Hand-over note after the visit to an installer of standby supplies

They equip small clinics and pumping stations with a backup feed. What they need is a wall cabinet with an automatic transfer switch: when any phase of the normal supply fails, it puts the load on the backup, and later brings it back. About 3,000 a year, at a middle price.

**Electrical**
- 400/230 V, 50 Hz, 63 A continuously, in rooms up to 35 °C. The backup has its own neutral, which must not be joined to the normal one.
- Fault current on site stays under 2.5 kA. Impulse voltage is 4 kV.
- The two supplies must never be connected to each other, whatever the electronics or the operator do.
- The load is back within 5 s. Dips under 1 s are ignored. It changes over under full load, about 1,500 times in its life.
- It keeps its position without drawing power for it, and can be changed over by hand.
- Each supply and the load has its own breaker, which clips on the 35 mm rail of IEC 60715.

**Cabinet**
- Wall space is 450 wide, 600 high and 220 mm deep, everything included. One fitter hangs it: 18 kg at most.
- Indoors, IP41, locked by key. The door must open at least 110 degrees.
- Three cables of 5 x 16 mm2 come from below through M32 glands.
- Two lamps on the door show which supply is in use. They stock 22 mm lamps (IEC 60947-5-1).
- All metal that a hand can reach is earthed, the door too.

**Maker**
A switchgear maker with its own sheet-metal and moulding shop. It wants to make breakers and changeover itself, so that all spares come from one house. Its tumbling drum doesn't take large sheets, so their edges are smoothed by hand. Wiring is hand work as well.

## Design

**What one changeover has to do**

Two demands pull against each other. The load may wait 5 s, so speed as such is easy. But the contacts open under 63 A, and the outputs of both sides are joined. If an arc still burns on one side when the other closes, it connects the supplies. At 50 Hz the next current zero comes within 10 ms, so both sides must stand open for longer than that. A backup with its own neutral means four switched poles.

**One shaft for both supplies**

Two four-pole contactors with an interlock are the obvious answer. They lose on one line of the brief: a contactor's coil must be fed for as long as it carries the load. I take a latching switch.

Eight blades sit on one 5 mm square shaft, four for each supply. One pole block is turned end for end, so a swing of 30 degrees opens one set and closes the other. Each blade gives 5 degrees after touching, about 2 mm at the tip, which leaves room for wear. At mid-swing both sides stand over 3 mm open; at the end the open tips are 9 mm apart.

The contact spring gives 23.1 N at 12.5 mm from the axis, so a closed tip at 23 mm gets 23.1 x 12.5 / 23 = 12.6 N. I estimate that 3 kA lifts a blade with 11.4 N. The force goes with the square of the current, so 2.5 kA lifts with about 8 N. Tips worn by the full 2 mm are pressed with only 8.6 N, too close for an estimate, so the wear to be allowed is still to be worked out. The blade is 7 x 3 mm copper: 63 A / 21 mm2 = 3 A/mm2, and 3.4 round its eye, where 18.6 mm2 are left.

**Holding and throwing it**

Two toggle springs hold the shaft at either end without power. At home each gives 171 N on a lever of 5.3 mm, together 1.81 N m. The four closed contacts push back with 4 x 23.1 N x 12.5 mm, about 1.15 N m.

A small gearmotor could drive the shaft. But the contacts part after 5 degrees and the springs take over only at 15, so a motor that needs a second for the stroke would draw the arc slowly over those 10 degrees. Two opposed solenoids with one 14 mm plunger and 8 mm of stroke cross them in milliseconds. Each coil is fed by the supply that it selects, and a microswitch cuts it off at the end. Toggle springs, dampers and cores all bear on one steel frame, so the moulded drive housing carries none of these forces. A handle moves the same plunger through a crank.

**The dead time**

Both sides are open over 20 degrees of the swing, which is 5.4 mm of plunger travel. At about 0.4 m/s that takes 13 to 15 ms. A free plunger would be far quicker, so a bought hydraulic damper brakes each direction. Nine notched steel plates in each pole split and cool the arc, and the gas leaves backwards through the base, away from the operator.

**Breakers from one pole**

All three breakers are four equal poles of 17.8 mm, riveted together: twelve poles in a cabinet, 36,000 a year. That volume pays for moulds and dies. Three turns of 3 mm wire pull in an armature at six to eight times 63 A, about 380 to 500 A; a bimetal handles overload. A bar of glass-reinforced strip joins the four pawls: the armature's striker hits that bar, or a bimetal lifts its own pawl and the bar takes the others along.

**Cabinet and wire runs**

All three breakers would fit side by side on one rail: 3 x 71.2 mm and six end stops make 262 mm. Then the load's wires would have to climb back past the switch. I put the two supply breakers above the switch and the load breaker below, so current runs downward. The wires are 16 mm2. At 63 A they give off about 5 W a metre, where 10 mm2 would give 8, in a shut box.

Back and sides are one folded sheet of 1.2 mm steel, with roof and floor welded in. The front edges fold into a rain channel, whose lip presses the 6 mm door gasket to 4 mm. The door is 1.5 mm. Switch, breakers and earth bar stand on a 2 mm plate that comes out after four screws, once the cables and the lamp wires are freed. A green-yellow wire earths the door.

**How the pieces are made**

- The sheets of body and door are laser cut and bent. Their edges get a 0.3 mm radius by brush, since they don't fit the drum.
- Contact strips, terminal cages and arc plates run to tens or hundreds of thousands a year, so they are stamped. Strips keep one thickness and simple bends.
- Housings, carriers and breaker cases are moulded in flame-retardant glass-filled nylon, with draft and rounded inside corners. Openings where the mould halves meet lean 3 degrees. The switch cover's tall wire slots need two extra slides.
- The fibre sides of the arc chutes are laser cut, because their 0.76 mm slots are too fine for a steel-rule die.

Rails, end stops, lock, lamps, dampers, microswitches, selector, terminal block, lugs, screws and screw caps are bought. Breakers and changeover are made in the house, as asked; for all spares to come from it, it must stock their bought parts too.

**Order of assembly**

The body is welded and coated. On the switch base go the pole housings and drive housing, then arc chutes and fixed contacts. The shaft is threaded with its carriers, the solenoid frame is set over it, and both drop in from the front. Lids, drive lid, board, cover and handle follow. Switch and breakers go on the plate, then the wires, the hindmost jumper first. The plate is bolted in, and the door is hung and wired last.

**Against the brief**

- Size: met. 400 wide, 502 high with the grommets' lips, 196 deep to the lock's lever, against 450, 600 and 220. The 98 mm left in height take the glands.
- Mass: about 15 kg by estimate, 10 of it in the large sheets, against 18; to be weighed.
- Door: met, about 123 degrees as drawn, and no less than 110 once it has its stay. Key lock, M32 entries, 22 mm lamps and rail: met.
- Earthing: met for body, plate and door, by the floor's M6 stud, the plate's four serrated screws and the door's 1.5 mm2 wire. On paint alone the lock and the legend plates would have no bond, so the door is masked for coating under the lock's clamp and the four legend nuts. Their bond, and that of small screws on paint, is to be tested. Metal that sits in plastic is kept from the hand. Stick-on caps cover the four screws of the switch cover, and are renewed when it has been off. The handle's set screw is nylon. The breakers' rivet heads lie 1 mm down in 3.8 mm wells, which a fingertip of 4 mm radius enters by about 0.5 mm.
- Holding without power: met. Changeover by hand: met with the load switched off; under load a slow hand draws the arc over the same 10 degrees, which is to be tested.
- Supplies never joined: missed as yet. In normal working the one shaft keeps them apart, neutrals included, but one dry damper cuts the dead time to perhaps 3 ms, where an arc can last 10. Whether a welded blade holds the shaft back, or breaks the moulded peg that should lift it, is to be tested. If it breaks, the handle can close one supply onto the other, so it must become steel, and the 2 mm nylon web that carries it must be made strong enough to hold it against the handle. How is to be worked out, with the steel kept off the shaft, which runs through every phase.
- Back within 5 s, dips ignored, return to the normal supply: the board's circuit is still to be drawn, with a delay of 2 to 3 s and the two neutrals kept apart; to be tested.
- 63 A at 35 °C: I estimate 70 W of loss and a rise of about 26 K; to be tested.
- 2.5 kA, 4 kV, IP41 and 1,500 changeovers under load: designed for, to be tested. The bare braids' life belongs here.
- Price: not costed.

Some weak spots stay open. The dead time hangs on the dampers: one that has lost its oil leaves perhaps 3 ms, so they are checked at service. Each way needs a second damper, either one alone keeping both sides open for over 10 ms; the coils' longer pulse is to be worked out. The model that follows still lacks it, as it lacks the steel peg, the stronger web to carry it and the door's stay, and all of these hold up its release. With a warm coil, low voltage and high friction together, the solenoid has only about 9% in hand, 125 N against 115, both estimated; a stronger coil is to be worked out along with that pulse. There is no off position and no check that the supplies are in phase. A pump still turning could be thrown onto a live supply out of step with it, so the board must compare the phases first, or the buyer be asked whether his pumps can be dropped before each changeover. The door has no stay, and about 28 N at its edge against the open stop bends the hinges. A stay must catch it between 110 and 123 degrees. Its place is to be worked out: fixed deep in the cabinet, it would bear on the frame's edge, about 16 mm from the hinges' axis, and hardly help them.

design.py (build123d, millimetres) builds the pieces and their assembly, and ends with product, the parts list, where each made piece names the folder of its shop programs. Its other words: bodies: what moves as one, the first standing still; joins: how the copies of a body hold; joints: a tree, each at 0 in the pose drawn; stops: copies that meet at the end of a range; loops: pins that close a linkage; followers: pushed along until they touch; springs: their two ends; order: each copy with the way it comes from, and how far; show: about six seconds of the product at work; stands: false if it is held, hung or bolted down; mounted: what a wall, door or bench holds; along: threaded on before the wire is fixed; yearly: how many are made in a year; spec: the ratings, loads, sizes and flows of such a product; drives: what moves each axis; tools: tool points with their payload; harnesses: wires and cables with their ends, holds and runs, cut to length. Part 1 of 6:

FILE: design.py
"""Wall cabinet with a four-pole automatic transfer switch, 400 V, 63 A."""

from functools import cache
from math import acos, asin, atan2, ceil, cos, degrees, radians, sin, tan

from build123d import *


# Body. Its front frame lies on y = 0.
WIDTH, HEIGHT, DEPTH = 400, 500, 160
SHEET, BEND_R = 1.2, 1.2
BEND = SHEET + BEND_R
CHAMFER, EDGE_BREAK = 0.5, 0.3  # on turned pieces, and on cut edges that a hand meets
CLEAR_HOLE = {2.9: 3.2, 3: 3.4, 4: 4.5, 5: 5.5}  # by the screw's size
CLINCH = {4: (5.4, 7.9), 5: (6.4, 8.7)}  # a clinch nut's hole and body
RIM, COLLAR, LIP = 19, 17.8, 9  # rain channel round the opening; its lip squeezes the gasket by a third
WALL_HOLE, WALL_HOLES = 10, (322, 440)  # flat, since laser and brake can't dish them
ENTRY_HOLE, ENTRIES = 32.3, [(-57, 62), (0, 45), (57, 62)]  # gland holes M32 in the floor
GROMMET_D, GROMMET_LIP, GROMMET_BORE, GROMMET_SKIN = 38, 2, 25, 0.8
STUD_D, STUD_L, STUD_FLANGE = 6, 20, (11, 2)
BODY_STUD = (-190, 25)  # on the floor, behind the front frame
BOND_D, BOND_L, BOND_FLANGE = 4, 8, (10, 1.5)  # studs for the door's earth wire, whose rings lie wholly on their flanges
BODY_BOND, DOOR_BOND = (12, 320), (158, 308)  # y and z on the left wall; on the door, behind the harness
RING, RING_BARREL, RING_SLEEVE = (4.3, 8, 0.75), (3.3, 6.2), (4.3, 7, 17)  # its terminals: hole, outside, thickness; diameters and where they begin and end

# Door. Its fittings are placed as seen from inside: x toward the hinges, y up from the floor, z off the inner face.
DOOR_W, DOOR_H, DOOR_D, DOOR_GAP = 399, 499, 21, 2.3
DOOR_T = 1.5  # also the radius of its bends
DOOR_OPEN, DOOR_SEAM = 108, 0.2
GASKET_W, GASKET_T, GASKET_R = 12, 6, 18  # soft EPDM foam, about 10 kPa at a third
KNUCKLE_D, KNUCKLE_L, KNUCKLE_BORE = 7, 27, 4.1
HINGE_L, HINGE_PITCH, HINGE_PLAY = 53, 302, 0.2
HINGE_X, HINGE_Y = -DOOR_W / 2 + DOOR_T + KNUCKLE_D / 2, -8.5
LEAF_EYE, LEAF_DRAFT = 6.6, 1.5
LEAF_T, LEAF_FOOT = 3.5, (-6.3, 7.2)
LEAF_NECK, LEAF_THROAT = (1.5, 2), (6, -1.6)  # where an arm leaves its eye; the room for the open door's flange
LEAF_REACH = -HINGE_X - WIDTH / 2 + RIM - SHEET  # from the pin to the collar
LEAF_SCREWS, LEAF_SCREW_Y, LEAF_SCREW_L = 18, 2, 10
PIN_D, PIN_L, PIN_HEAD, PIN_POINT = 3.9, 62, (5.5, 1.2), (2.5, 5)
LEAF_BORE, PIN_KNURL = 4, (4.06, 8)
SUNK_HEAD = 8.96  # ISO 10642 M4
LAMP_PITCH, LAMP_Y, LAMP_HOLE = 100, 401, 22.3  # IEC 60947-5-1, 22 mm hole
LAMP_D, LAMP_TAIL, LAMP_DEPTH, LAMP_WIRE_Z = 22, 20, 34, 26
LAMP_NUT, LAMP_BEZEL, LAMP_LENS = (28, 12), (29, 4), (26, 8)  # across and high
LAMP_NUT_FLATS, LAMP_NUT_FLANGE = 25.5, 2
FORK_BLADE, FORK_SLEEVE = (4, 0.8, 7), (4.5, 13)
LENS_SPIGOT, LAMP_SCREW_Y, LAMP_SCREW_L = (20, 3), 5, 4
LAMP_THREAD = (LAMP_DEPTH - 4, LAMP_WIRE_Z + FORK_BLADE[1] / 2)
LENS_THREAD = (-DOOR_T - LAMP_BEZEL[1], LENS_SPIGOT[1] - DOOR_T - LAMP_BEZEL[1])
LEGEND, LEGEND_Y, LEGEND_SCREWS = (50, 18, 1), 368, 40
DOOR_STUD = (143, 74)

# Lock
LOCK_X, LOCK_Y = -145, 248
LOCK_L, LOCK_W, LOCK_D, LOCK_R, LOCK_PLAY = 62, 20, 8, 2, 0.4
LOCK_PIVOT, LOCK_BOSS = 21, 13  # spindle above the lock's middle; depth of its boss
BARREL_Y, BARREL_D, BARREL_DEPTH = -16, 17, 17
ESCUTCHEON, LEVER = (28, 72, 4), (36, 17, 9)  # the one covers the cut-out all round, the other ends above the keyway
LOCK_SPINDLE, LOCK_SQUARE = 12, 8
CAM_T, CAM_W, CAM_L, CAM_CRANK, CAM_SLOT = 3, 18, 52, (14, 29), (3, 13)
CAM_RISE = DOOR_D - DOOR_T + DOOR_GAP + SHEET + 0.1 - LOCK_BOSS  # its tip passes just behind the front frame
CAM_LEAD, CAM_RAMP = 2.2, 20  # the bevel under its leading corner draws the door onto the gasket
CLAMP_T, CLAMP_LEGS, CLAMP_WEB, CLAMP_SCREW_Y = 1.5, (-25, 20), (-6, 10), 2
CLAMP_DRAW = 0.5  # left between clamp and lock, for the screw to draw on

# Mounting plate. What stands on it is placed by x, y up from the floor, and z off its face.
PLATE_W, PLATE_H, PLATE_T, PLATE_Y = 348, 418, 2, 143
PLATE_CORNER = [(0, 22), (3, 19), (18.5, 19), (18.5, 12), (27.5, 12), (27.5, 5), (32.5, 0)]  # stepped notch, from the corner
PLATE_HOLES = [(8, 272, 374), (9, 322, 324)]  # spare holes: diameter and spacings
POSTS, POST_D, POST_SLOT = (324, 368), 14, 7
POST_H = DEPTH - SHEET - PLATE_Y - PLATE_T
RAIL_W, RAIL_TROUGH, RAIL_H, RAIL_T, RAIL_R = 35, 27, 7.5, 1, 0.8  # IEC 60715 TH 35-7.5
RAIL_SLOT, RAIL_PITCH = (11, 4.5), 20
UPPER_RAIL_L, UPPER_RAIL, UPPER_RAIL_SCREWS = 296, (1, 414), (-121, 103)
LOWER_RAIL_L, LOWER_RAIL, LOWER_RAIL_SCREWS = 180, (-62.5, 90), (-102.5, -22.5)
BAR_AT, BAR_L, BAR_W, BAR_T, BAR_H, BAR_TOP = (-160.5, 173), 93, 13, 2, 12, 44
BAR_PITCH, BAR_SCREWS, BAR_SLOT = 12.5, 79, (14, 5.5)
NUT_STRIP = (11, 36, 5)
MOUNT, MOUNT_SADDLE, MOUNT_TUNNEL = (19, 1.2), (8, 6, 3.8), (3.6, 1.4)
BUNDLE, HINGE_BUNDLE = 6, 7.4  # the four lamp wires; with the earth wire, in their sleeve
HARNESS_Z = MOUNT_SADDLE[2] + BUNDLE / 2
PLATE_MOUNTS = [(-22.5, 333), (-162, 336)]
HARNESS_X, HARNESS_Y = 148, 422  # its run up and across the door
DOOR_MOUNTS = [(HARNESS_X, 346, 90), (-68, HARNESS_Y, 0)]
BRIDGE_AT, BRIDGE_W, BRIDGE_H, BRIDGE_TIES = (142, 248), 6, 7, 15
BRIDGE_L, BRIDGE_SPAN, BRIDGE_TOP = 68, 52, 28
WALL_BRIDGE, WALL_MOUNT = (25, 260), (60, 345)  # y and z on the left wall, behind the front frame

# Breakers and end stops, measured from the rail's front face
POLES, PITCH = 4, 17.8
POLE_X = [(k - (POLES - 1) / 2) * PITCH for k in range(POLES)]
BREAKERS = [(-79, UPPER_RAIL[1]), (57, UPPER_RAIL[1]), (-71.5, LOWER_RAIL[1])]  # normal, backup, load
BREAKER_W, BREAKER_H, BREAKER_SHOULDER, BREAKER_NOSE, BREAKER_D = POLES * PITCH, 77, 42, 45, 62
FOOT_DEPTH, FOOT_RECESS, FOOT_MOUTH, FOOT_SLOT = 5, 35.3, 32, 1.2  # IEC 60715 foot
HEEL_BEVEL, HOOK_FLARE = 2, 0.3  # the breaker tilts 12 degrees on its hook, and is off the rail at 8
BREAKER_SCREW_Y, BREAKER_WELL = 31, 8
POLE_GROOVE, FACE_X, FACE_T = (1, 2), (-2.5, 21.5), 0.3  # half a groove between two poles' ends; the foil on the nose
TOGGLE_AT, TOGGLE_D, TOGGLE_W, TOGGLE_ARM, TOGGLE_OFF = (-10.5, 57), 17, 10, 13, 38.5
TIE_BAR = (67, 6, 5)
STOP_W, STOP_H, STOP_D, STOP_WELL, STOP_SCREW_Y = 8, 44, 28, 6, 5.5
STOP_THREAD, STOP_SCREW_L = 12, 20
LUG_W, LUG_T, LUG_L, LUG_BARREL, LUG_BORE, LUG_AXIS = 6, 1.5, 14, (7, 8), 5.5, 4.25  # blade lug for 16 mm2
SLEEVE_D, SLEEVE_END, SLEEVE_L = 8.4, 7.4, 19
POWER_WIRE = 6.8
LAMP_WIRE, EARTH_WIRE = 2.5, 3.1  # bores of their terminals
ROPE = 2  # 2.5 mm2 of bare 0.05 copper wires; a braid is several of them

# A breaker's pole, in side view: x toward its upper terminal, y off the rail, z from the parting of shell and cover
CASE_WALL, CASE_RIB, CASE_INSIDE, CASE_BOSS, CASE_SPIGOT = 1.5, 1.2, 7.5, 5, (3.7, 2)
CASE_COVE = 0.6  # radius of inside corners
CASE_BACK, CASE_LAP = 2.6, (1.2, 4.5)  # the wall toward the rail; its lapped joint gives over 7 of creepage
RIVETS, RIVET_D, RIVET_HEAD, RIVET_BOSS = [(-34.3, 1.6), (34.3, 1.6), (-19, 45.5), (19, 58.5)], 2, (3.5, 1.2), 6.2
SPIGOT_PLAY, SPIGOT_ROOM = 0.1, 0.5  # in the sockets that place the cover, and where they leave it free
RIVET_GRIP, RIVET_HOLE = BREAKER_W - 2 * (RIVET_HEAD[1] + 1), RIVET_D + 0.2  # the heads lie 1 deep, out of a fingertip's reach
BAY_X, BAY_FLOOR, BAY_ROOF, BREAKER_LUG_Z, BREAKER_SCREW_L = 24.3, 9.7, 35.8, 16.5, 12  # terminal bays; the screw stays 6 down its well
BREAKER_MOUTH = 6.6  # square, under the tongue: IP2X
GAS_VENT, SIDE_WINDOW, SIDE_WINDOW_AT, SIDE_WINDOW_LEAN = (5, 8.3), (10.4, 6), (0.2, 31.4), -35
LEAD_W, LEAD_T, LEAD_R, LEAD_END, LEAD_KNEE = 9, 1.5, 1.2, 37, 22.5  # copper strips
LEAD_EAR, BIMETAL_KNEE, FULCRUM_D, FULCRUM_AT = (2.3, 14), 20.4, 2.4, 3.5  # the bimetal terminal's ears; its post, so far down from the knee
HORN_ROOT, HORN_HEEL, HORN_END = -10.8, 9.5, (-8.6, 16.5)
BIMETAL_T, BIMETAL_W, BIMETAL_Y, BIMETAL_TAPER, BIMETAL_LAP, BIMETAL_GAP = 0.7, (9, 4), (3.2, 37), (21, 27), 8, 1
SETTING_Y, SETTING_L, SETTING_NUT = 5.4, 10, (22, 24.4)  # the screw that calibrates the bimetal
RUNNER_T, RUNNER_W, RUNNER_X, RUNNER_HUMP = 0.8, 8, (8, 0, -20), 10.5
SPLITTERS, SPLITTER_PITCH, SPLITTER_T, SPLITTER, SPLITTER_TAB, SPLITTER_NOTCH = 8, 1.8, 0.8, (11.5, 13.2), 5, (6, 7)
CHUTE_AT, CHUTE_H = (-15.8, 11.9), 16.4
LATCH_W, LATCH_X, LATCH_Y = 8, (-42, -24, -19.3), (-3.8, -2.7)  # rail latch: tail, spring seat, stop; underside and top of its tail
LATCH_REACH, LATCH_TRAVEL = 2.1, 2.5  # behind the lip of the IEC 60715 rail

# Magnetic trip, curve C: 6 to 8 times the rated current pull the armature in and lift the pawls off their greased teeth
TRIP_Y, TRIP_X, TRIP_STROKE = 32, (-21.2, -7.2), 2.2  # its axis, and the inner faces of its yoke
TRIP_WIRE, TRIP_TURNS, TRIP_PITCH, TRIP_TAIL = 3, 3, 3.5, 3
TRIP_YOKE_T, TRIP_YOKE_W, TRIP_YOKE_Y = 1.2, 14.6, (-5.5, 7.2)
TUBE_D, TUBE_L, TUBE_FLOOR, ARMATURE_D = 8, 17, 0.9, 6
TRIP_CORE, TRIP_CORE_SPIGOT, TRIP_CORE_WELL, RESIDUAL_GAP = (6.2, 5), 4, (3.4, 3.7), 0.1
STRIKER_D, STRIKER_KNURL, STRIKER_COLLAR, STRIKER_L = 2, (2.1, 4), (4.2, 0.6), 10.7

# Breaker mechanism, drawn switched on, from its pivot
PIVOT, PIVOT_PIN, WEB_Z = (2, 39), (2, 14), (2.4, 4.4)
TOGGLE_SWING, TOGGLE_CRANK, TOGGLE_STEM, TOGGLE_LUG, TOGGLE_PEG = 82, (6.5, 8.5), (3.4, 14.2), (2.4, 10.5), 1.6
STOP_POST, STOP_POST_R = 2.4, 10.3
LINK_D, LINK_Z, KNEE, KNEE_SLEEVE = 1.5, (-3, 6.6), (9.5, 7.2), 3.4  # the link's second leg carries the pawl
TOOTH_R, TOOTH_BITE, TOOTH_SLACK, TRIP_SWING, PAWL_BAY = 10, 0.5, 4.5, 13, 8.2  # at OFF the pawl passes the tooth by 4.5 degrees, of which play takes 1.9
SPUR_D, SPUR_GAP = 2.4, 1  # the closing arm's spur behind the contact arm's head
KICK, KICK_RAMP = 1, (-6, -18, -20)  # the step in the cradle's rim, and the angles of its foot, top and end
PIN_PLAY, STEM_BARB = 0.15, (4, 0.35, 1.9)  # play of moulded eyes; the barb under a stem: wide, proud, long
TRIP_BAR, TRIP_BAR_AT, FINGER_D, FINGER_AT = (2, 4), (-4.2, -6.2), 3, (15.8, -8.5)
SOCKET_PLAY, SOCKET_LEAD = 0.2, (0.5, 1)  # the bar in a pawl; the funnel at each end, wide and deep
PADDLE_AT, TRIP_PADDLE = (-7, -11), (1, 5, 5)  # the trip spring's seat on the pawl: its thickness, height and reach
POLE_BLADE, BLADE_PEG, BLADE_SLOT, BLADE_NOSE = (6.4, 2), (2.5, 9.5), 3, (-1, -20.5, 3)
BLADE_LIFT = 0.7  # of the closed arm off the pivot: 2.2 of overtravel at the contact, of which the play of seven eyes takes 1.1
BLADE_CRANK = (5.4, -4.5, -13.5)  # width, top and bottom of the contact arm where it goes round the trip bar
MAIN_SEAT, TRIP_SEAT = (3.2, 3), 2.6
# Coil springs: outside, wire, fitted length, free length, active coils
MAIN_SPRING, TRIP_SPRING = (4.2, 0.6, 11.8, 16.3, 9), (3.2, 0.2, 8.6, 10.2, 6)
STRIKER_SPRING, LATCH_SPRING = (3.2, 0.3, 5.4, 7.6, 6), (2.5, 0.35, 7.5, 8.6, 8)
RETURN_WIRE, RETURN_R, RETURN_PITCH, RETURN_TURNS, RETURN_LEG, RETURN_PRELOAD = 0.4, 3.3, 0.45, 4.25, 6, 25

# Transfer switch. Its pieces are placed by x and y from its middle, and z off the deck of its base.
SWITCH_AT = (-7, 253)
BASE_W, BASE_H, BASE_T, BASE_Y, DECK_W, DECK_H = 220, 134, 1.5, 3, 112, 12
BASE_SCREWS = (210, 125)
DECK_VENT = (64, 18)
DECK_PEGS, DECK_PEG, DECK_PEG_HOLE = [(0, 0), (-27, 32)], (5, 2.5), 5.25  # they place the drive; the holes are 5.1 once coated
WALL, RIB, FILLET, DRAFT, PLAY = 2, 1.5, 0.8, 0.5, 0.3  # mouldings
COVE, ROOT = WALL / 2, WALL / 4  # radii of inside corners between walls, and at ribs and thin walls
GATE_SINK = 0.6  # room for what is left of a gate
SHUT_OFF = 3  # the lean of an opening's edges where the mould's halves shut along them
PILOT, BOSS_D = 2.4, 6.4  # for 2.9 tapping screws
COVER_W, COVER_H, SHOULDER_Z, NOSE_H, NOSE_Z, COVER_Z, COVER_EDGE = BASE_W + 2 * PLAY, 98, 72.5, 46.5, 92.5, 94, 0.8
BAY_W, BAY_TOP, NOSE_BEVEL = 67.5, 57.5, 2.5
COVER_COVE = 0.7  # all corners inside the cover
ACCESS_SLOT, WIRE_SLOT, COVER_RIB = (11, 7.8), (12, 59), (1.6, 1.6)
COVER_SCREW, COVER_SCREW_L = (32.5, 35.5), 9.5  # y and z in the end walls
SCREW_CAP = (13, 0.5)  # keeps a hand off a cover screw, which nothing earths
LED_X, LED_Y, LED_D, LED_LEGS = (-27.2, -18.7, 18.7, 27.2), 48, 3, 2.54
SELECTOR_Y, SELECTOR_BODY, SELECTOR_KNOB, SELECTOR_TRAVEL = 51, (12.7, 6.9, 8), (3, 3, 14), 4
SELECTOR_PINS = (4.7, 5)
HANDLE_Y, HANDLE_SWING, HANDLE_H, HANDLE_HUB = -10, 60, 16, (18, 4)
HANDLE_SIDE = [(0, -12.5, 1.5), (7.5, -1, 9), (4, 15, 50), (6.5, 39.5, 5)]  # corners and their radii, from the pointer to the tail
HANDLE_PLAY, HANDLE_BRIDGE = 0.1, (-6, 4.5)  # the socket's least play on the spindle; ends of the wall round it
HANDLE_SCREW_Z, HANDLE_SCREW_HOLE = 102, 3.2  # a set screw across the spindle
SIGNAL_POLES, SIGNAL_PITCH, SIGNAL_Y, SIGNAL_BLOCK = 6, 5, 63, (30.4, 10.4, 13)

# Pole blocks
BLOCK_X, BLOCK_W, BLOCK_L, BLOCK_H = 71, 73.7, 93.6, 52
CHAMBER_W, CHAMBER_END = 15.4, 25
TERMINAL_Y = 32.5
POCKET_L, POCKET_Z, BARRIER_H = 10.6, 39.5, 11
MOUTH_W, FUNNEL_W, LID_END, LID_H, LID_EAR, EAR_W = 8.6, 12, 40, 18, 2.5, 9
LID_SCREWS, ACCESS_D = (2 * PITCH, 86), 7
BLOCK_SCREWS, BLOCK_BOSS_H = [(POLE_X[0], -17.4), (POLE_X[-1], 17.4)], 11
VENT_W, VENT_Y = 4, (-11, 3)
SENSE_HOLE, SENSE_AT = 2.3, (5.5, 18)  # a sensing lead fills its hole
WING_POST = (PITCH, -14)  # carries a wing of the control board
WING_RESTS, WING_REST_D = [(-13, -14), (-PITCH, 14)], 3  # bear the wing while its fuse is pushed in
STRIP_W, STRIP_T, STRIP_R, STRIP_LEG, STRIP_END = 10, 2, 1.6, 22.5, 39.8
LOOP_Z, BRAID_LEG_Z = 24, 28  # the fixed contact's return loop; the end of the braid's leg
CAGE_T, CAGE_R, CAGE_W, CAGE_H, CAGE_L, CAGE_SCREW = 1.2, 0.6, 10.4, 9.5, 10, 12
TIP_W, TIP_L, TIP_T = 4, 5, 1.2
ARC_PLATES, ARC_PITCH, ARC_FIRST, ARC_T, ARC_W = 9, 2, 3.4, 0.8, 12.8  # they cool the arc, so that it stays out after its current zero
ARC_Z, ARC_NOTCH, ARC_TAB = (4, 21), (5.6, 7.6, 12), (7, 13)
LINER_T, LINER_L, LINER_NOTCH, LINER_RIBS = 0.8, 47.6, 16, 26

# Rocker shaft
AXIS_Z, SWING, OVERTRAVEL = 40, 30, 5
SHAFT_SQUARE, SHAFT_L, SHAFT_PLAY, JOURNAL, BEARING_PLAY = 5, 208, 0.06, 10, 0.2
BLADE_T, BLADE_W, BLADE_EYE, BLADE_ARM, BLADE_TAIL, CONTACT_R = 3, 7, 16.4, 26, 17, 23
CONTACT_Y = BLADE_W / 2 + 2 * TIP_T  # face of the fixed contact's leg
CARRIER_ENDS, CARRIER_COLLAR, CARRIER_SIDE, PEG_D, PEG_R = (-9.7, 8.1), 13, 7.4, 3, 11.5
JOURNAL_ROOT = 0.4  # the radius that the blade's eye and the bearing leave room for
CARRIER_WEB = [(-8.5, -4), (1, -13.5), (8, -13.5), (9, 0), (10.5, 7), (10.5, 17), (-3, 17), (-8.5, 5)]
SPRING_R, SPRING_D, SPRING_WIRE, SPRING_L, SPRING_FREE, SPRING_COILS = 12.5, 6, 0.8, 8.5, 12, 4.5  # 8.6 N at the tip on first touch and 12.6 N when home, which 3 kA lift with 11.4 N
SPRING_OPEN_L = SPRING_L + (SPRING_R - SPRING_D / 2) * tan(radians(OVERTRAVEL))
SPRING_NIB, SPRING_WINDOW = (3, 2), (9.7, 5.3)
ARM_X, ARM_R, ARM_CHEEK, ARM_SLIT, ARM_H, ARM_HOLE, DOWEL = -27, 14, 3, 2, 7, 2.95, 3  # toggle arms
ARM_W = 2 * ARM_CHEEK + ARM_SLIT + PLAY
GUIDE_T, GUIDE_EYE, GUIDE_SHOULDER, GUIDE_STEM, GUIDE_L = 1.5, 7.6, 5, 4.6, 28.5  # the stem is 4.85 across corners, in a spring's bore of 5.8
GUIDE_WINDOW = (2.5, 5.5)  # in the back plate
SEAT_H, SEAT_R, SEAT_SLOPE = 3, 3, 10  # a toggle spring's rocking seat: height, radius and flanks of its ridge
# Both toggle springs give 1.29 N m against the contacts' 0.79 on first touch, and 1.81 against 1.15 when home
TOGGLE_SPRING_D, TOGGLE_SPRING_WIRE, TOGGLE_SPRING_FREE, TOGGLE_SPRING_COILS = 9, 1.6, 25, 7
PADDLE_X, PADDLE_W, PADDLE_R, PADDLE_HEAD = 21.8, 12, 19.5, 4
FORK_GAP, FORK_PRONG, FORK_STUD, FORK_ROOT = 14.6, 4.5, 5, 9
CLEVIS_R, CLEVIS_SLIT, CLEVIS_ROOT = 12.5, 3.6, 13  # the arm between the dampers
DAMPER_D, DAMPER_L, DAMPER_ROD, DAMPER_STROKE, DAMPER_STUD, DAMPER_FLATS = 8, 31, (2.5, 14), 7, (4, 3.5), (7, 5)
DAMPER_TRAVEL = 2 * CLEVIS_R * sin(radians(SWING / 2))
DAMPER_Z = AXIS_Z + CLEVIS_R * cos(radians(SWING / 3))

# Solenoid drive
STROKE, PLUNGER_X, PLUNGER_Z, PLUNGER_D, GROOVE_D, GROOVE_PLAY = 8, -5.5, 53, 14, 5, 0.2
FORK_R = STROKE / 2 / sin(radians(SWING / 2))
CRANK_LEAD = 12  # how far the crank starts behind square to the plunger; its pin and the spindle run in grease
CRANK_R = STROKE / (sin(radians(CRANK_LEAD)) + sin(radians(HANDLE_SWING - CRANK_LEAD)))
YOKE_T, YOKE_R, YOKE_W, YOKE_Z, YOKE_FRONT, YOKE_BACK = 2.5, 1.25, 33, (32, 64), 15, 39  # one steel frame for both solenoids
YOKE_NOTCH = JOURNAL + 2
YOKE_TAB, YOKE_TABS, YOKE_HEAD = 5, (46, 58), (0.5, 0.8)  # its staked tabs: width, heights, and how far a head spreads and stands
FRONT_TAB, FRONT_FOOT, FRONT_SCREW = 12, 19, 12
YOKE_LINER = (66, 21, 0.4)  # over 10 of creepage from a microswitch's tag to the frame
CORE_FACE, CORE_SPIGOT, CORE_HEAD = 36, 6, (7.5, 0.8)
BOBBIN_BORE, BOBBIN_TUBE, BOBBIN_CHEEK, COIL_D, COIL_WRAP, WRAP_FOLD = 14.2, 16.2, 1.3, 27, 0.3, 5
HUB_ROOT = 0.25  # in the step that the wrap's fold lies in
COIL_TURNS, COIL_WIRE, PULL = 1100, 0.28, 125  # its rated pull in N
BOBBIN_L = YOKE_BACK - YOKE_FRONT - YOKE_T
COIL_FRONT = YOKE_FRONT + YOKE_T + BOBBIN_CHEEK
DRIVE_W, DRIVE_L, DRIVE_H, DRIVE_R = 68.8, 92, 68, 4
COLUMN_AT, COLUMN_D, COLUMN_H, WELL_D = (18.5, 32.5), 9.4, 34, 12.4
SPINDLE_D, SPINDLE_FLAT, SPINDLE_TOP, BUSH_D, BUSH_TOP = 8, 2.5, 107, 12, 84
CRANK_Z, CRANK_T, CRANK_W, CRANK_BORE, CRANK_PRESS = 64.5, 3, 11, 7, 0.06
CRANK_SHANK, CRANK_HEAD, CRANK_COLLAR, CRANK_TIP = 4, 5.6, (6, 4.2), (3.2, 8)  # its pin: diameters, and how far collar and tip reach down
CLIP_GROOVE, CLIP_D, CLIP_T = 6, 12, 0.7  # DIN 6799
MICRO, MICRO_FOOT, MICRO_HOLES, MICRO_TAGS = (19.8, 10.2, 6.4), 2.9, 9.5, (-8, 0.8, 8)  # tags: common, normally open, normally closed
BUTTON_X, BUTTON_D, TAG = -2.5, 2, (0.5, 6.4, 3.2)
FEELER, FEELER_AT, FEELER_EYE, FEELER_LIFT, FEELER_SWING = (16, 0.3, 3.6), (-8.6, 7.6), 1.2, 12.5, 12.9  # a microswitch's lever
FEELER_PRESS = 10.5  # as set: 0.6 past switching and 0.6 short of its stop
MICRO_SET, MICRO_BAR, MICRO_SCREW_L = 1.6, (15, 5, 1.5), 16  # a microswitch slides so far each way, and is clamped by a tapped bar
MICRO_Y = PADDLE_R * sin(radians(SWING / 2)) + PADDLE_HEAD / 2 + FEELER_AT[1] + (PADDLE_W / 2 - FEELER_AT[0]) * tan(radians(FEELER_LIFT - FEELER_PRESS)) + FEELER[1] / 2
MICRO_Z, TAG_Y = 55.6, MICRO_Y + 6.2
TAG_WINDOW, TAG_WINDOW_Y = (18.5, 5.5), 22.5  # in the lid: a microswitch's leads pass with their ferrules, and follow it as it is set
BOARD_W, BOARD_Y, BOARD_T, BOARD_Z, BOARD_SCREWS = 60, (-45, 54), 1.6, 73, (52, 80)
WING_PADS, WIRE_HOLE = [(-30, -7), (-13, 12), (5, 12), (23, 12)], 1.9  # L1, L2, L3 and N, from the middle of a pole block
WING_END, WING_Y = 105, (-19.5, 15.5)  # the board's wings, under the cover's nose
TONGUE_W, TONGUE_END = 30, 68
LED_HOLE, SELECTOR_HOLE, SIGNAL_HOLE = 0.9, 1.1, 1.3
COIL_LEADS, LEAD_HOLE, COIL_WINDOW = (1.4, 24), 3.2, (9, 4)  # their spacing and their y; their hole in the wrap, and their window in the lid
DRIVE_TERMINAL, LEAD_SLOT = (2, 34), (24, 3.5)  # a terminal block for each coil and its microswitch; the board's slot for their leads

SIDES = (-1, 1)
CUT = Mode.SUBTRACT


def span(size, middle=0):
    return middle - size / 2, middle + size / 2


def lean(height, draft=DRAFT):
    """How far a drafted wall draws in over its height."""
    return height * tan(radians(draft))


def prism(face, zs, draft=0, mode=Mode.ADD, on=Plane.XY, end_r=0):
    """Extrudes a face from the first height to the second, narrowing by the draft. The edges of that end may be rounded."""
    rise = (0, 0, abs(zs[1] - zs[0]))
    solid = Solid.extrude_taper(face, rise, draft) if draft else Solid.extrude(face, rise)
    if end_r:
        solid = solid.fillet(end_r, solid.faces().sort_by(Axis.Z)[-1].edges())
    if zs[1] < zs[0]:
        solid = solid.mirror(Plane.XY)
    add(solid.moved(on.location * Pos(0, 0, zs[0])), mode=mode)


def block(xs, ys, zs, draft=0, r=0, mode=Mode.ADD, on=Plane.XY, end_r=0):
    """A rectangular pad or pocket between limits."""
    with BuildSketch() as outline:
        with Locations((sum(xs) / 2, sum(ys) / 2)):
            Rectangle(abs(xs[1] - xs[0]), abs(ys[1] - ys[0]))
        if r:
            fillet(outline.vertices(), r)
    prism(outline.face(), zs, draft, mode, on, end_r)


def hollow(xs, ys, zs, r=COVE, mode=CUT):
    """A drafted pocket from the first height to its floor, with all inside corners rounded."""
    with BuildPart() as pocket:
        block(xs, ys, zs, DRAFT)
        fillet([edge for edge in pocket.edges() if abs(edge.center().Z - zs[0]) > r / 2], r)
    add(pocket.part, mode=mode)


def rooted(room, ribs):
    """A pocket's room less the ribs and bosses that stand in it, their roots rounded."""
    left = room - ribs
    return left.fillet(ROOT, new_edges(room, ribs, combined=left))


def boss(d, zs, at=(0, 0), draft=0, mode=Mode.ADD, on=Plane.XY, end_r=0):
    """A round boss or hole."""
    with BuildSketch() as outline:
        with Locations(at):
            Circle(d / 2)
    prism(outline.face(), zs, draft, mode, on, end_r)


def bent(path, t, r):
    """The section of a sheet, t thick, whose middle follows the path, with bends of inside radius r."""
    points = [Vector(*p) for p in path]
    ways = [(b - a).normalized() for a, b in zip(points, points[1:])]
    turns = list(zip(ways[:1] + ways, ways + ways[-1:]))
    mitres = [Vector(-a.Y - b.Y, a.X + b.X) * (t / 2 / (1 + a.dot(b))) for a, b in turns]
    with BuildSketch() as section:
        Polygon(*[p - m for p, m in zip(points, mitres)], *[p + m for p, m in zip(points, mitres)][::-1], align=None)
        for p, m, (a, b) in list(zip(points, mitres, turns))[1:-1]:
            inward = m if a.cross(b).Z > 0 else -m
            fillet(section.vertices().sort_by_distance(p + inward)[0], r)
            fillet(section.vertices().sort_by_distance(p - inward)[0], r + t)
    return section.sketch


def turned(*profile):
    """A half section through the z axis, from (radius, z) points."""
    with BuildSketch(Plane.XZ) as section:
        Polygon(*profile, align=None)
    return section.sketch


def rounded(corners, r=0):
    """A polygon whose corners have this radius, or their own third number."""
    with BuildSketch() as outline:
        Polygon(*[corner[:2] for corner in corners], align=None)
        for x, y, *own in corners:
            if radius := (own or [r])[0]:
                fillet(outline.vertices().sort_by_distance((x, y))[0], radius)
    return outline.face()


def polar(r, angle):
    return Vector(r, 0).rotate(Axis.Z, angle)


def bearing(way):
    return degrees(atan2(way.Y, way.X))


def meet(a, from_a, b, from_b):
    """The point at these distances from a and b, to the left of the way from a to b."""
    way = Vector(b) - Vector(a)
    return Vector(a) + polar(from_a, bearing(way) + degrees(acos((way.length ** 2 + from_a ** 2 - from_b ** 2) / (2 * way.length * from_a))))


def flatted(d, flat):
    """A circle with a flat toward +y."""
    with BuildSketch() as section:
        Circle(d / 2)
        with Locations((0, flat + d / 2)):
            Rectangle(d, d, mode=CUT)
    return section.face()


# ---------------------------------------------------------------- body and door

# The sheet's middle through the rain channel: inward from the outer face, and y
CHANNEL = [(SHEET / 2, SHEET / 2), (RIM - SHEET / 2, SHEET / 2), (RIM - SHEET / 2, SHEET / 2 - COLLAR), (RIM - LIP, SHEET / 2 - COLLAR)]


def deburred(sheet, t):
    """The brush rounds a blank's outline on both sides."""
    skins = sheet.faces().filter_by(lambda face: 2 * face.area > t * face.outer_wire().length)
    rims = [edge for face in skins for edge in face.outer_wire().edges()]
    cut = ShapeList(edge for edge in rims if rims.count(edge) == 1 and edge.length > LIP + 0.1)
    collar_ends = cut.filter_by(Axis.Y).filter_by(lambda edge: edge.length < COLLAR)
    return sheet.fillet(EDGE_BREAK, cut - collar_ends)


def shell_sheet():
    """Back and both sides in one sheet."""
    right = [(WIDTH / 2 - inward, y) for inward, y in CHANNEL[::-1]] + [(WIDTH / 2 - SHEET / 2, DEPTH - SHEET / 2)]
    with BuildPart() as shell:
        extrude(bent(right + [(-x, y) for x, y in right[::-1]], SHEET, BEND_R), HEIGHT / 2, both=True)
        for sx in SIDES:
            for sz in SIDES:  # collar and lip stop at the opening; the lip ends in a bevelled corner
                x, z = (lambda inward: sx * (WIDTH / 2 - inward)), (lambda inward: sz * (HEIGHT / 2 - inward))
                block((x(RIM), x(RIM - BEND)), (-COLLAR, SHEET), (z(RIM), z(0)), mode=CUT)
                with BuildSketch(Plane.XZ.offset(COLLAR)):
                    Polygon((x(RIM - BEND), z(0)), (x(RIM - BEND), z(RIM - LIP)), (x(RIM - LIP), z(RIM - BEND)), (x(RIM - LIP), z(0)), align=None)
                extrude(amount=SHEET, both=True, mode=CUT)
        with BuildSketch(Plane.XZ.offset(-DEPTH)):
            with GridLocations(*WALL_HOLES, 2, 2):
                Circle(WALL_HOLE / 2)
        extrude(amount=SHEET, mode=CUT)
        with BuildSketch(Plane.YZ.offset(HINGE_X + LEAF_REACH)):
            with Locations((HINGE_Y + LEAF_SCREW_Y, 0)), GridLocations(0, HINGE_PITCH, 1, 2), GridLocations(0, LEAF_SCREWS, 1, 2):
                Circle(CLEAR_HOLE[4] / 2)
        extrude(amount=SHEET, mode=CUT)
    return shell.part


def make_shell():
    with BuildPart() as shell:
        add(deburred(shell_sheet(), SHEET))
        fillet(shell.edges().filter_by(Edge.is_closed).group_by(SortBy.RADIUS)[-1], EDGE_BREAK)  # the wall holes
    return shell.part


def roof_sheet():
    """Lies between the shell's sides, its outer face on z = 0."""
    path = [(DEPTH - SHEET, SHEET / 2)] + [(y, inward) for inward, y in CHANNEL]
    half = WIDTH / 2 - RIM + BEND
    with BuildPart() as roof:
        extrude(Plane.YZ * bent(path, SHEET, BEND_R), half, both=True)
        with BuildSketch():
            with Locations((0, DEPTH / 2)):
                RectangleRounded(WIDTH - 2 * SHEET, DEPTH - 2 * SHEET, BEND_R)
            Rectangle(2 * half, 2 * BEND, mode=CUT)
        extrude(amount=SHEET)
        for side in SIDES:  # bend reliefs
            block((side * half, side * (half + SHEET)), (0, BEND + SHEET / 2), (0, SHEET), mode=CUT)
    return roof.part


def floor_sheet():
    with BuildPart() as floor:
        add(roof_sheet())
        with Locations(*ENTRIES):
            Hole(ENTRY_HOLE / 2)
    return floor.part


def make_roof():
    return deburred(roof_sheet(), SHEET)


def make_floor():
    return deburred(floor_sheet(), SHEET)


def make_plate_post():
    with BuildPart() as post:
        boss(POST_D, (0, POST_H))
        chamfer(post.edges().sort_by(Axis.Z)[-1], CHAMFER)
        Hole(6 / 2)  # M6
    return post.part


def door_sheet():
    """A pan whose inner face lies on z = 0."""
    top = DOOR_D - DOOR_T
    with BuildPart() as door:
        for plane, across, along in ((Plane.XZ, DOOR_W, DOOR_H), (Plane.YZ, DOOR_H, DOOR_W)):
            edge = (across - DOOR_T) / 2
            extrude(plane * bent([(-edge, top), (-edge, -DOOR_T / 2), (edge, -DOOR_T / 2), (edge, top)], DOOR_T, DOOR_T), along / 2 - 2 * DOOR_T, both=True)
        for side in SIDES:  # the flanges run on to close the corners
            block(span(DOOR_T, side * (DOOR_W - DOOR_T) / 2), span(DOOR_H), (DOOR_T, top))
            block(span(DOOR_W - 2 * DOOR_T - 2 * DOOR_SEAM), span(DOOR_T, side * (DOOR_H - DOOR_T) / 2), (DOOR_T, top))
        with BuildSketch(Plane(origin=(0, -HEIGHT / 2, 0))):
            with Locations((0, LAMP_Y)), GridLocations(LAMP_PITCH, 0, 2, 1):
                Circle(LAMP_HOLE / 2)
            with Locations((0, LEGEND_Y)), GridLocations(LAMP_PITCH, 0, 2, 1), GridLocations(LEGEND_SCREWS, 0, 2, 1):
                Circle(CLEAR_HOLE[3] / 2)
            with Locations((LOCK_X, LOCK_Y)):
                RectangleRounded(LOCK_W + LOCK_PLAY, LOCK_L + LOCK_PLAY, LOCK_R)
        extrude(amount=-DOOR_T, mode=CUT)
    return door.part


def make_door():
    return deburred(door_sheet(), DOOR_T)


def make_gasket():
    w, h = WIDTH - 2 * (RIM - LIP), HEIGHT - 2 * (RIM - LIP)
    with BuildPart() as gasket:
        with BuildSketch():
            RectangleRounded(w, h, GASKET_R)
            RectangleRounded(w - 2 * GASKET_W, h - 2 * GASKET_W, GASKET_R - GASKET_W, mode=CUT)
        extrude(amount=GASKET_T)
    return gasket.part


def leaf_plan():
    """The hinge leaf's drafted ends and the gap for the door's knuckle, on both sides of the parting."""
    with BuildSketch() as outline:
        Rectangle(4 * LEAF_REACH, HINGE_L)
        with Locations((LEAF_REACH - LEAF_T, 0)):
            Rectangle(4 * LEAF_REACH, KNUCKLE_L + 2 * HINGE_PLAY, align=(Align.MAX, Align.CENTER), mode=CUT)
    with BuildPart() as plan:
        for side in SIDES:
            prism(outline.face(), (0, side * LEAF_REACH), LEAF_DRAFT, on=Plane.XZ)
    return plan.part


def leaf_casting():
    """Two eyes on a foot that lies against the collar. The pin's axis is z."""
    face, (front, back), (neck_x, neck_y) = LEAF_REACH - LEAF_T, LEAF_FOOT, LEAF_NECK
    with BuildPart() as leaf:
        with BuildSketch() as side:
            Polygon((neck_x, neck_y), (neck_x, -neck_y), (face - 1, front), (LEAF_REACH, front), (LEAF_REACH, back), (face + lean(back, LEAF_DRAFT), back),
                    (face + lean(LEAF_THROAT[1], LEAF_DRAFT), LEAF_THROAT[1]), LEAF_THROAT, align=None)
            Circle(LEAF_EYE / 2)
            fillet(side.vertices().filter_by_position(Axis.X, 0, face), 1)
        extrude(amount=HINGE_L, both=True)
        add(leaf_plan(), mode=Mode.INTERSECT)
    return leaf.part


def make_hinge_leaf():
    with BuildPart() as leaf:
        add(leaf_casting())
        Hole(LEAF_BORE / 2)
        with Locations(*LEAF_SINKS):
            CounterSinkHole(CLEAR_HOLE[4] / 2, SUNK_HEAD / 2, LEAF_T, 90)
    return leaf.part


LEAF_SINKS = [Location((LEAF_REACH - LEAF_T, LEAF_SCREW_Y, side * LEAF_SCREWS / 2), (0, -90, 0)) for side in SIDES]


def make_door_knuckle():
    with BuildPart() as knuckle:
        Cylinder(KNUCKLE_D / 2, KNUCKLE_L)
        chamfer(knuckle.edges().filter_by(GeomType.CIRCLE), EDGE_BREAK)
        Hole(KNUCKLE_BORE / 2)
    return knuckle.part


PIN_PROFILE = [(0, -PIN_HEAD[1]), (PIN_HEAD[0] / 2 - EDGE_BREAK, -PIN_HEAD[1]), (PIN_HEAD[0] / 2, EDGE_BREAK - PIN_HEAD[1]), (PIN_HEAD[0] / 2, 0),
               (PIN_KNURL[0] / 2, 0), (PIN_KNURL[0] / 2, PIN_KNURL[1]), (PIN_D / 2, PIN_KNURL[1] + CHAMFER),
               (PIN_D / 2, PIN_L - PIN_POINT[1]), (PIN_POINT[0] / 2, PIN_L), (0, PIN_L)]


def make_hinge_pin():
    """A knurled neck under its head grips the leaf."""
    with BuildPart() as pin:
        revolve(turned(*PIN_PROFILE), Axis.Z)
    return pin.part


def make_legend_plate():
    with BuildPart() as plate:
        with BuildSketch():
            RectangleRounded(*LEGEND[:2], 2)
            with GridLocations(LEGEND_SCREWS, 0, 2, 1):
                Circle(CLEAR_HOLE[3] / 2, mode=CUT)
        extrude(amount=LEGEND[2])
    return plate.part

def make_lock_housing():
    with BuildPart() as housing:
        with BuildSketch(Plane.XY.offset(-DOOR_T)):
            RectangleRounded(*ESCUTCHEON[:2], 3 * LOCK_R)
        extrude(amount=-ESCUTCHEON[2])
        fillet(housing.edges().group_by(Axis.Z)[0], 2)
        with BuildSketch(Plane.XY.offset(-DOOR_T)):
            RectangleRounded(LOCK_W, LOCK_L, LOCK_R)
        extrude(amount=DOOR_T + LOCK_D)
        boss(LOCK_W - 1, (LOCK_D, LOCK_BOSS), (0, LOCK_PIVOT))
        face = -DOOR_T - ESCUTCHEON[2]
        boss(BARREL_D, (face - 1, BARREL_DEPTH), (0, BARREL_Y))
        fillet(housing.edges().group_by(Axis.Z)[-1], 1.5)
        block(span(1.6), span(8, BARREL_Y), (face - 1, 0), mode=CUT)  # keyway
        boss(LOCK_SPINDLE + 0.1, (face, LOCK_BOSS), (0, LOCK_PIVOT), mode=CUT)
        boss(4, (0, LOCK_D), (0, CLAMP_SCREW_Y), mode=CUT)
    return housing.part


def make_lock_lever():
    """Lever and spindle. Unlocked, it points to the hinges."""
    long, wide, high = LEVER
    face = -DOOR_T - ESCUTCHEON[2]
    with BuildPart() as lever:
        with BuildSketch(Plane.XY.offset(face - 2)):
            with Locations(((long - wide) / 2, 0)):
                SlotOverall(long, wide)
        extrude(amount=2 - high)
        fillet(lever.edges().group_by(Axis.Z)[0], 3)
        boss(wide, (face - 2, face))
        boss(LOCK_SPINDLE, (face, LOCK_BOSS))
        block(span(LOCK_SQUARE), span(LOCK_SQUARE), (LOCK_BOSS, LOCK_BOSS + CAM_T - 0.2), r=0.6)
        boss(5, (LOCK_BOSS - 8, LOCK_BOSS + CAM_T), mode=CUT)
    return lever.part


CAM_BEVEL = Pos(-CAM_W / 2, -CAM_L, CAM_RISE + CAM_LEAD) * Rot(0, 0, CAM_RAMP)
CAM_BEVEL_ENDS = (-CAM_W / 4, CAM_W + 1)


def cam_blank():
    mid = CAM_T / 2
    path = [(CAM_W / 2, mid), (-CAM_CRANK[0], mid), (-CAM_CRANK[1], mid + CAM_RISE), (-CAM_L, mid + CAM_RISE)]
    with BuildPart() as cam:
        extrude(Plane.YZ * bent(path, CAM_T, CAM_T), CAM_W / 2, both=True)
        with BuildSketch() as outline:
            with Locations((0, -CAM_L / 2)):
                Rectangle(CAM_W, CAM_L)
            fillet(outline.vertices().group_by(Axis.Y)[0], 2)
            Circle(CAM_W / 2)
            RectangleRounded(LOCK_SQUARE + 0.1, LOCK_SQUARE + 0.1, 0.5, mode=CUT)
            with Locations((0, -CAM_L)):
                SlotOverall(2 * CAM_SLOT[1], CAM_SLOT[0], rotation=90, mode=CUT)
        extrude(amount=CAM_RISE + CAM_T, mode=Mode.INTERSECT)
    return cam.part


def make_lock_cam():
    with BuildPart() as cam:
        add(cam_blank())
        block((-1, CAM_W / 2), CAM_BEVEL_ENDS, (0, -CAM_T), mode=CUT, on=Plane(CAM_BEVEL * Rot(0, CAM_RAMP, 0)))
    return cam.part


def make_lock_clamp():
    """A stirrup whose long legs bear on the door, while its screw draws the lock in."""
    leg, web = LOCK_W / 2 + 1 + CLAMP_T / 2, LOCK_D + CLAMP_DRAW + CLAMP_T / 2
    with BuildPart() as clamp:
        extrude(Plane.XZ.offset(-CLAMP_WEB[1]) * bent([(-leg, 0), (-leg, web), (leg, web), (leg, 0)], CLAMP_T, 1), CLAMP_WEB[1] - CLAMP_WEB[0])
        for side in SIDES:
            block(span(CLAMP_T, side * leg), CLAMP_LEGS, (0, LOCK_D - 1.5))
        with Locations((0, CLAMP_SCREW_Y)):
            Hole(CLEAR_HOLE[4] / 2)
    return clamp.part


def make_lamp_body():
    """The door's inner face lies on z = 0."""
    with BuildPart() as lamp:
        boss(LAMP_BEZEL[0], (-DOOR_T - LAMP_BEZEL[1], -DOOR_T))
        boss(LAMP_D, (-DOOR_T, LAMP_NUT[1] + 1))
        boss(LAMP_TAIL, (0, LAMP_DEPTH))
        fillet(lamp.edges().group_by(Axis.Z)[-1], 1.5)
        for side in SIDES:  # a slot for each fork terminal, and the well of its screw
            block(span(FORK_BLADE[0]), (side * (LAMP_TAIL / 2 - FORK_BLADE[2]), side * LAMP_TAIL), span(FORK_BLADE[1], LAMP_WIRE_Z), mode=CUT)
            boss(6, (LAMP_THREAD[0], LAMP_DEPTH), (0, side * LAMP_SCREW_Y), mode=CUT)
            boss(3, LAMP_THREAD, (0, side * LAMP_SCREW_Y), mode=CUT)
        boss(LENS_SPIGOT[0], (LENS_THREAD[0], LENS_THREAD[1] + 0.6), mode=CUT)  # the lens screws in up to its shoulder
    return lamp.part


def make_lamp_lens():
    seat = LENS_THREAD[0]
    with BuildPart() as lens:
        boss(LAMP_LENS[0], (seat - LAMP_LENS[1], seat))
        fillet(lens.edges().group_by(Axis.Z)[0], 4)
        boss(LENS_SPIGOT[0], LENS_THREAD)
    return lens.part


def make_lamp_nut():
    """Eight flats on a round flange."""
    with BuildPart() as nut:
        with BuildSketch():
            RegularPolygon(LAMP_NUT_FLATS / 2, 8, major_radius=False, rotation=180 / 8)
        extrude(amount=LAMP_NUT[1])
        chamfer(nut.edges().group_by(Axis.Z)[-1], CHAMFER)
        boss(LAMP_NUT[0], (0, LAMP_NUT_FLANGE))
        Hole(LAMP_D / 2)
    return nut.part


def make_fork_terminal():
    """The wire leaves along +y."""
    wide, thick, long = FORK_BLADE
    d, sleeve = FORK_SLEEVE
    with BuildPart() as terminal:
        with BuildSketch():
            Polygon((0, 0), (d / 2 - 0.4, 0), (d / 2 - 0.4, sleeve - 5), (d / 2, sleeve - 4), (d / 2, sleeve), (LAMP_WIRE / 2, sleeve), (LAMP_WIRE / 2, 3), (0, 3), align=None)
        revolve(axis=Axis.Y)
        block(span(wide), (-long, 0), span(thick))
    return terminal.part


def make_ring_terminal():
    """The wire leaves along +x."""
    (hole, outside, thick), (barrel, neck), (sleeve, *ends) = RING, RING_BARREL, RING_SLEEVE
    with BuildPart() as terminal:
        boss(outside, (0, thick))
        block((0, ends[0]), span(barrel - 0.5), (0, thick))
        boss(barrel, (neck, ends[0]), (0, barrel / 2), on=Plane.YZ)
        boss(sleeve, ends, (0, barrel / 2), on=Plane.YZ)
        boss(EARTH_WIRE, (ends[0] + 1, ends[1]), (0, barrel / 2), mode=CUT, on=Plane.YZ)
        Hole(hole / 2)
    return terminal.part


def make_weld_stud(d, length, flange):
    with BuildPart() as stud:
        boss(d, (0, length))
        chamfer(stud.edges().sort_by(Axis.Z)[-1], d / 10)
        boss(flange[0], (0, flange[1]))
    return stud.part


def make_grommet():
    with BuildPart() as grommet:
        boss(GROMMET_D, (-GROMMET_LIP, 0))
        boss(GROMMET_D, (SHEET, SHEET + GROMMET_LIP))
        fillet(grommet.edges().filter_by(GeomType.CIRCLE), 0.8)
        boss(ENTRY_HOLE, (0, SHEET))
        boss(GROMMET_BORE, (GROMMET_SKIN - GROMMET_LIP, SHEET + GROMMET_LIP), mode=CUT)
    return grommet.part


# ---------------------------------------------------------------- mounting plate and what stands on it

RAIL_SCREWS = [(x, UPPER_RAIL[1]) for x in UPPER_RAIL_SCREWS] + [(x, LOWER_RAIL[1]) for x in LOWER_RAIL_SCREWS]
FOOT_SCREWS = [(SWITCH_AT[0] + sx * BASE_SCREWS[0] / 2, SWITCH_AT[1] + BASE_Y + sy * BASE_SCREWS[1] / 2) for sx in SIDES for sy in SIDES]
BAR_FEET = [(BAR_AT[0], BAR_AT[1] + side * BAR_SCREWS / 2) for side in SIDES]
PLATE_NUTS = [(4, x, y - HEIGHT / 2) for x, y in RAIL_SCREWS + FOOT_SCREWS] + [(5, x, y - HEIGHT / 2) for x, y in BAR_FEET]


def make_mounting_plate():
    corner = [(PLATE_W / 2 - x, PLATE_H / 2 - y) for x, y in PLATE_CORNER]
    upper = corner + [(-x, y) for x, y in corner[::-1]]
    with BuildPart() as plate:
        with BuildSketch():
            Polygon(*upper, *[(-x, -y) for x, y in upper], align=None)
            with GridLocations(POSTS[0], POSTS[1] + POST_SLOT, 2, 2):  # open slots for the posts
                SlotCenterToCenter(POST_SLOT, POST_SLOT, rotation=90, mode=CUT)
            for d, across, up in PLATE_HOLES:
                with GridLocations(across, up, 2, 2):
                    Circle(d / 2, mode=CUT)
            for d, x, y in PLATE_NUTS:
                with Locations((x, y)):
                    Circle(CLINCH[d][0] / 2, mode=CUT)
        extrude(amount=-PLATE_T)
    return plate.part


def rail(length):
    web, low, high = (RAIL_TROUGH - RAIL_T) / 2, RAIL_T / 2, RAIL_H - RAIL_T / 2
    path = [(-RAIL_W / 2, high), (-web, high), (-web, low), (web, low), (web, high), (RAIL_W / 2, high)]
    with BuildPart() as hat:
        extrude(Plane.YZ * bent(path, RAIL_T, RAIL_R), length / 2, both=True)
        with BuildSketch():
            with GridLocations(RAIL_PITCH, 0, round(length / RAIL_PITCH), 1):
                SlotOverall(*RAIL_SLOT)
        extrude(amount=RAIL_T, mode=CUT)
    return hat.part


def make_upper_rail():
    return rail(UPPER_RAIL_L)


def make_lower_rail():
    return rail(LOWER_RAIL_L)


def make_earth_bar():
    leg, low, high = (BAR_TOP - BAR_T) / 2, BAR_T / 2, BAR_H - BAR_T / 2
    path = [(-BAR_L / 2, low), (-leg, low), (-leg, high), (leg, high), (leg, low), (BAR_L / 2, low)]
    with BuildPart() as bar:
        extrude(Plane.YZ * bent(path, BAR_T, STRIP_R), BAR_W / 2, both=True)
        with BuildSketch():
            with GridLocations(0, BAR_PITCH, 1, 3):
                Circle(CLEAR_HOLE[5] / 2)
            with GridLocations(0, BAR_SCREWS - BAR_SLOT[0] + BAR_SLOT[1], 1, 2):
                SlotOverall(*BAR_SLOT, rotation=90)
        extrude(amount=BAR_H, mode=CUT)
    return bar.part


def make_nut_strip():
    """Lies under the earth bar and takes its three terminal screws."""
    with BuildPart() as strip:
        block(span(NUT_STRIP[0]), span(NUT_STRIP[1]), (0, NUT_STRIP[2]), r=2)
        with GridLocations(0, BAR_PITCH, 1, 3):
            Hole(5 / 2)  # M5
    return strip.part


def make_end_stop():
    """Its screw bears on the rail's floor, and so draws both hooks up against the lips."""
    with BuildPart() as stop:
        block(span(STOP_H), (-FOOT_DEPTH, STOP_D), span(STOP_W), r=1.5, on=Plane.YZ)
        block(span(STOP_W), span(FOOT_MOUTH), (-FOOT_DEPTH, 0), mode=CUT)  # IEC 60715 foot: the rail's front face lies on z = 0
        block(span(STOP_W), span(FOOT_RECESS), (-FOOT_SLOT, 0), mode=CUT)
        boss(STOP_WELL, (STOP_THREAD, STOP_D), (0, STOP_SCREW_Y), mode=CUT)
        boss(3, (0, STOP_THREAD), (0, STOP_SCREW_Y), mode=CUT)  # M3
        block(span(5), span(3.5, -2.5), (STOP_THREAD, STOP_D), mode=CUT)
        for end in SIDES:  # marker grooves
            block(span(STOP_W), span(5, end * 14), (STOP_D - 1.5, STOP_D), mode=CUT)
    return stop.part


def make_lug():
    """The blade lies on z = 0 with its tip at the origin; the wire leaves along +y."""
    with BuildPart() as lug:
        block(span(LUG_W), (0, LUG_L), (0, LUG_T))
        boss(LUG_BARREL[0], (0.5 - LUG_L, -LUG_L - LUG_BARREL[1]), (0, LUG_AXIS), on=Plane.XZ)
        boss(LUG_BORE, (-LUG_L - 1, -LUG_L - LUG_BARREL[1]), (0, LUG_AXIS), mode=CUT, on=Plane.XZ)
    return lug.part


def make_sleeve():
    d, long = LUG_BARREL
    with BuildPart() as sleeve:
        revolve(turned((d / 2, 0), (SLEEVE_D / 2, 0), (SLEEVE_D / 2, long), (SLEEVE_END / 2 + 0.2, long + 2), (SLEEVE_END / 2, SLEEVE_L), (POWER_WIRE / 2, SLEEVE_L), (POWER_WIRE / 2, long), (d / 2, long)), Axis.Z)
    return sleeve.part


def make_tie_mount():
    """The harness runs over it along x."""
    with BuildPart() as mount:
        block(span(MOUNT[0]), span(MOUNT[0]), (0, MOUNT[1]), r=1)
        block(span(MOUNT_SADDLE[0]), span(MOUNT_SADDLE[1]), (0, MOUNT_SADDLE[2]))
        block(span(MOUNT_TUNNEL[0]), span(MOUNT[0]), (MOUNT[1], MOUNT[1] + MOUNT_TUNNEL[1]), mode=CUT)
    return mount.part


def make_tie_bridge():
    """A strip welded to door or wall; the harness runs over it along x."""
    low, high = SHEET / 2, BRIDGE_H - SHEET / 2
    half = [(BRIDGE_TOP / 2, high), (BRIDGE_SPAN / 2, low), (BRIDGE_L / 2, low)]
    with BuildPart() as bridge:
        extrude(Plane.XZ * bent([(-x, z) for x, z in half[::-1]] + half, SHEET, BEND_R), BRIDGE_W / 2, both=True)
    return bridge.part


# ---------------------------------------------------------------- breaker poles
# Current: upper terminal, bimetal, braid, contact arm, tip, arc horn, trip coil, lower terminal.
# Closing: the toggle pushes its link 12 degrees past centre; the pawl on the closing arm takes the cradle along by its tooth, and the cradle the contact arm.
# The main spring acts between the arm's peg and the pivot, so that it both presses the contact (4 N) and throws the cradle open.
# Opening: the closing arm's spur follows the contact arm's head, so that a welded pole keeps the toggle from reaching OFF.
# Tripping: a striker hits the bar that joins the four pawls, or a bimetal pushes a pawl's finger; all poles open, even if the toggle is held.

CRANK_OFF, CRANK_ON = (Vector(TOGGLE_AT) + polar(TOGGLE_CRANK[0], TOGGLE_CRANK[1] + TOGGLE_OFF - turn) for turn in (0, TOGGLE_SWING))
KNEE_ON = Vector(PIVOT) + KNEE
LINK_L = (KNEE_ON - CRANK_ON).length
KNEE_OFF = meet(CRANK_OFF, LINK_L, PIVOT, Vector(KNEE).length)
CLOSER_SWING = bearing(KNEE_OFF - PIVOT) - bearing(Vector(KNEE))
CRADLE_SWING = CLOSER_SWING - TOOTH_SLACK
WIPE = degrees(asin(BLADE_LIFT / BLADE_PEG[1]))  # the contact arm's swing on its peg
CRADLE = Pos(PIVOT) * Rot(0, 0, CRADLE_SWING)
ARM_PEG = CRADLE * Pos(0, BLADE_PEG[1])
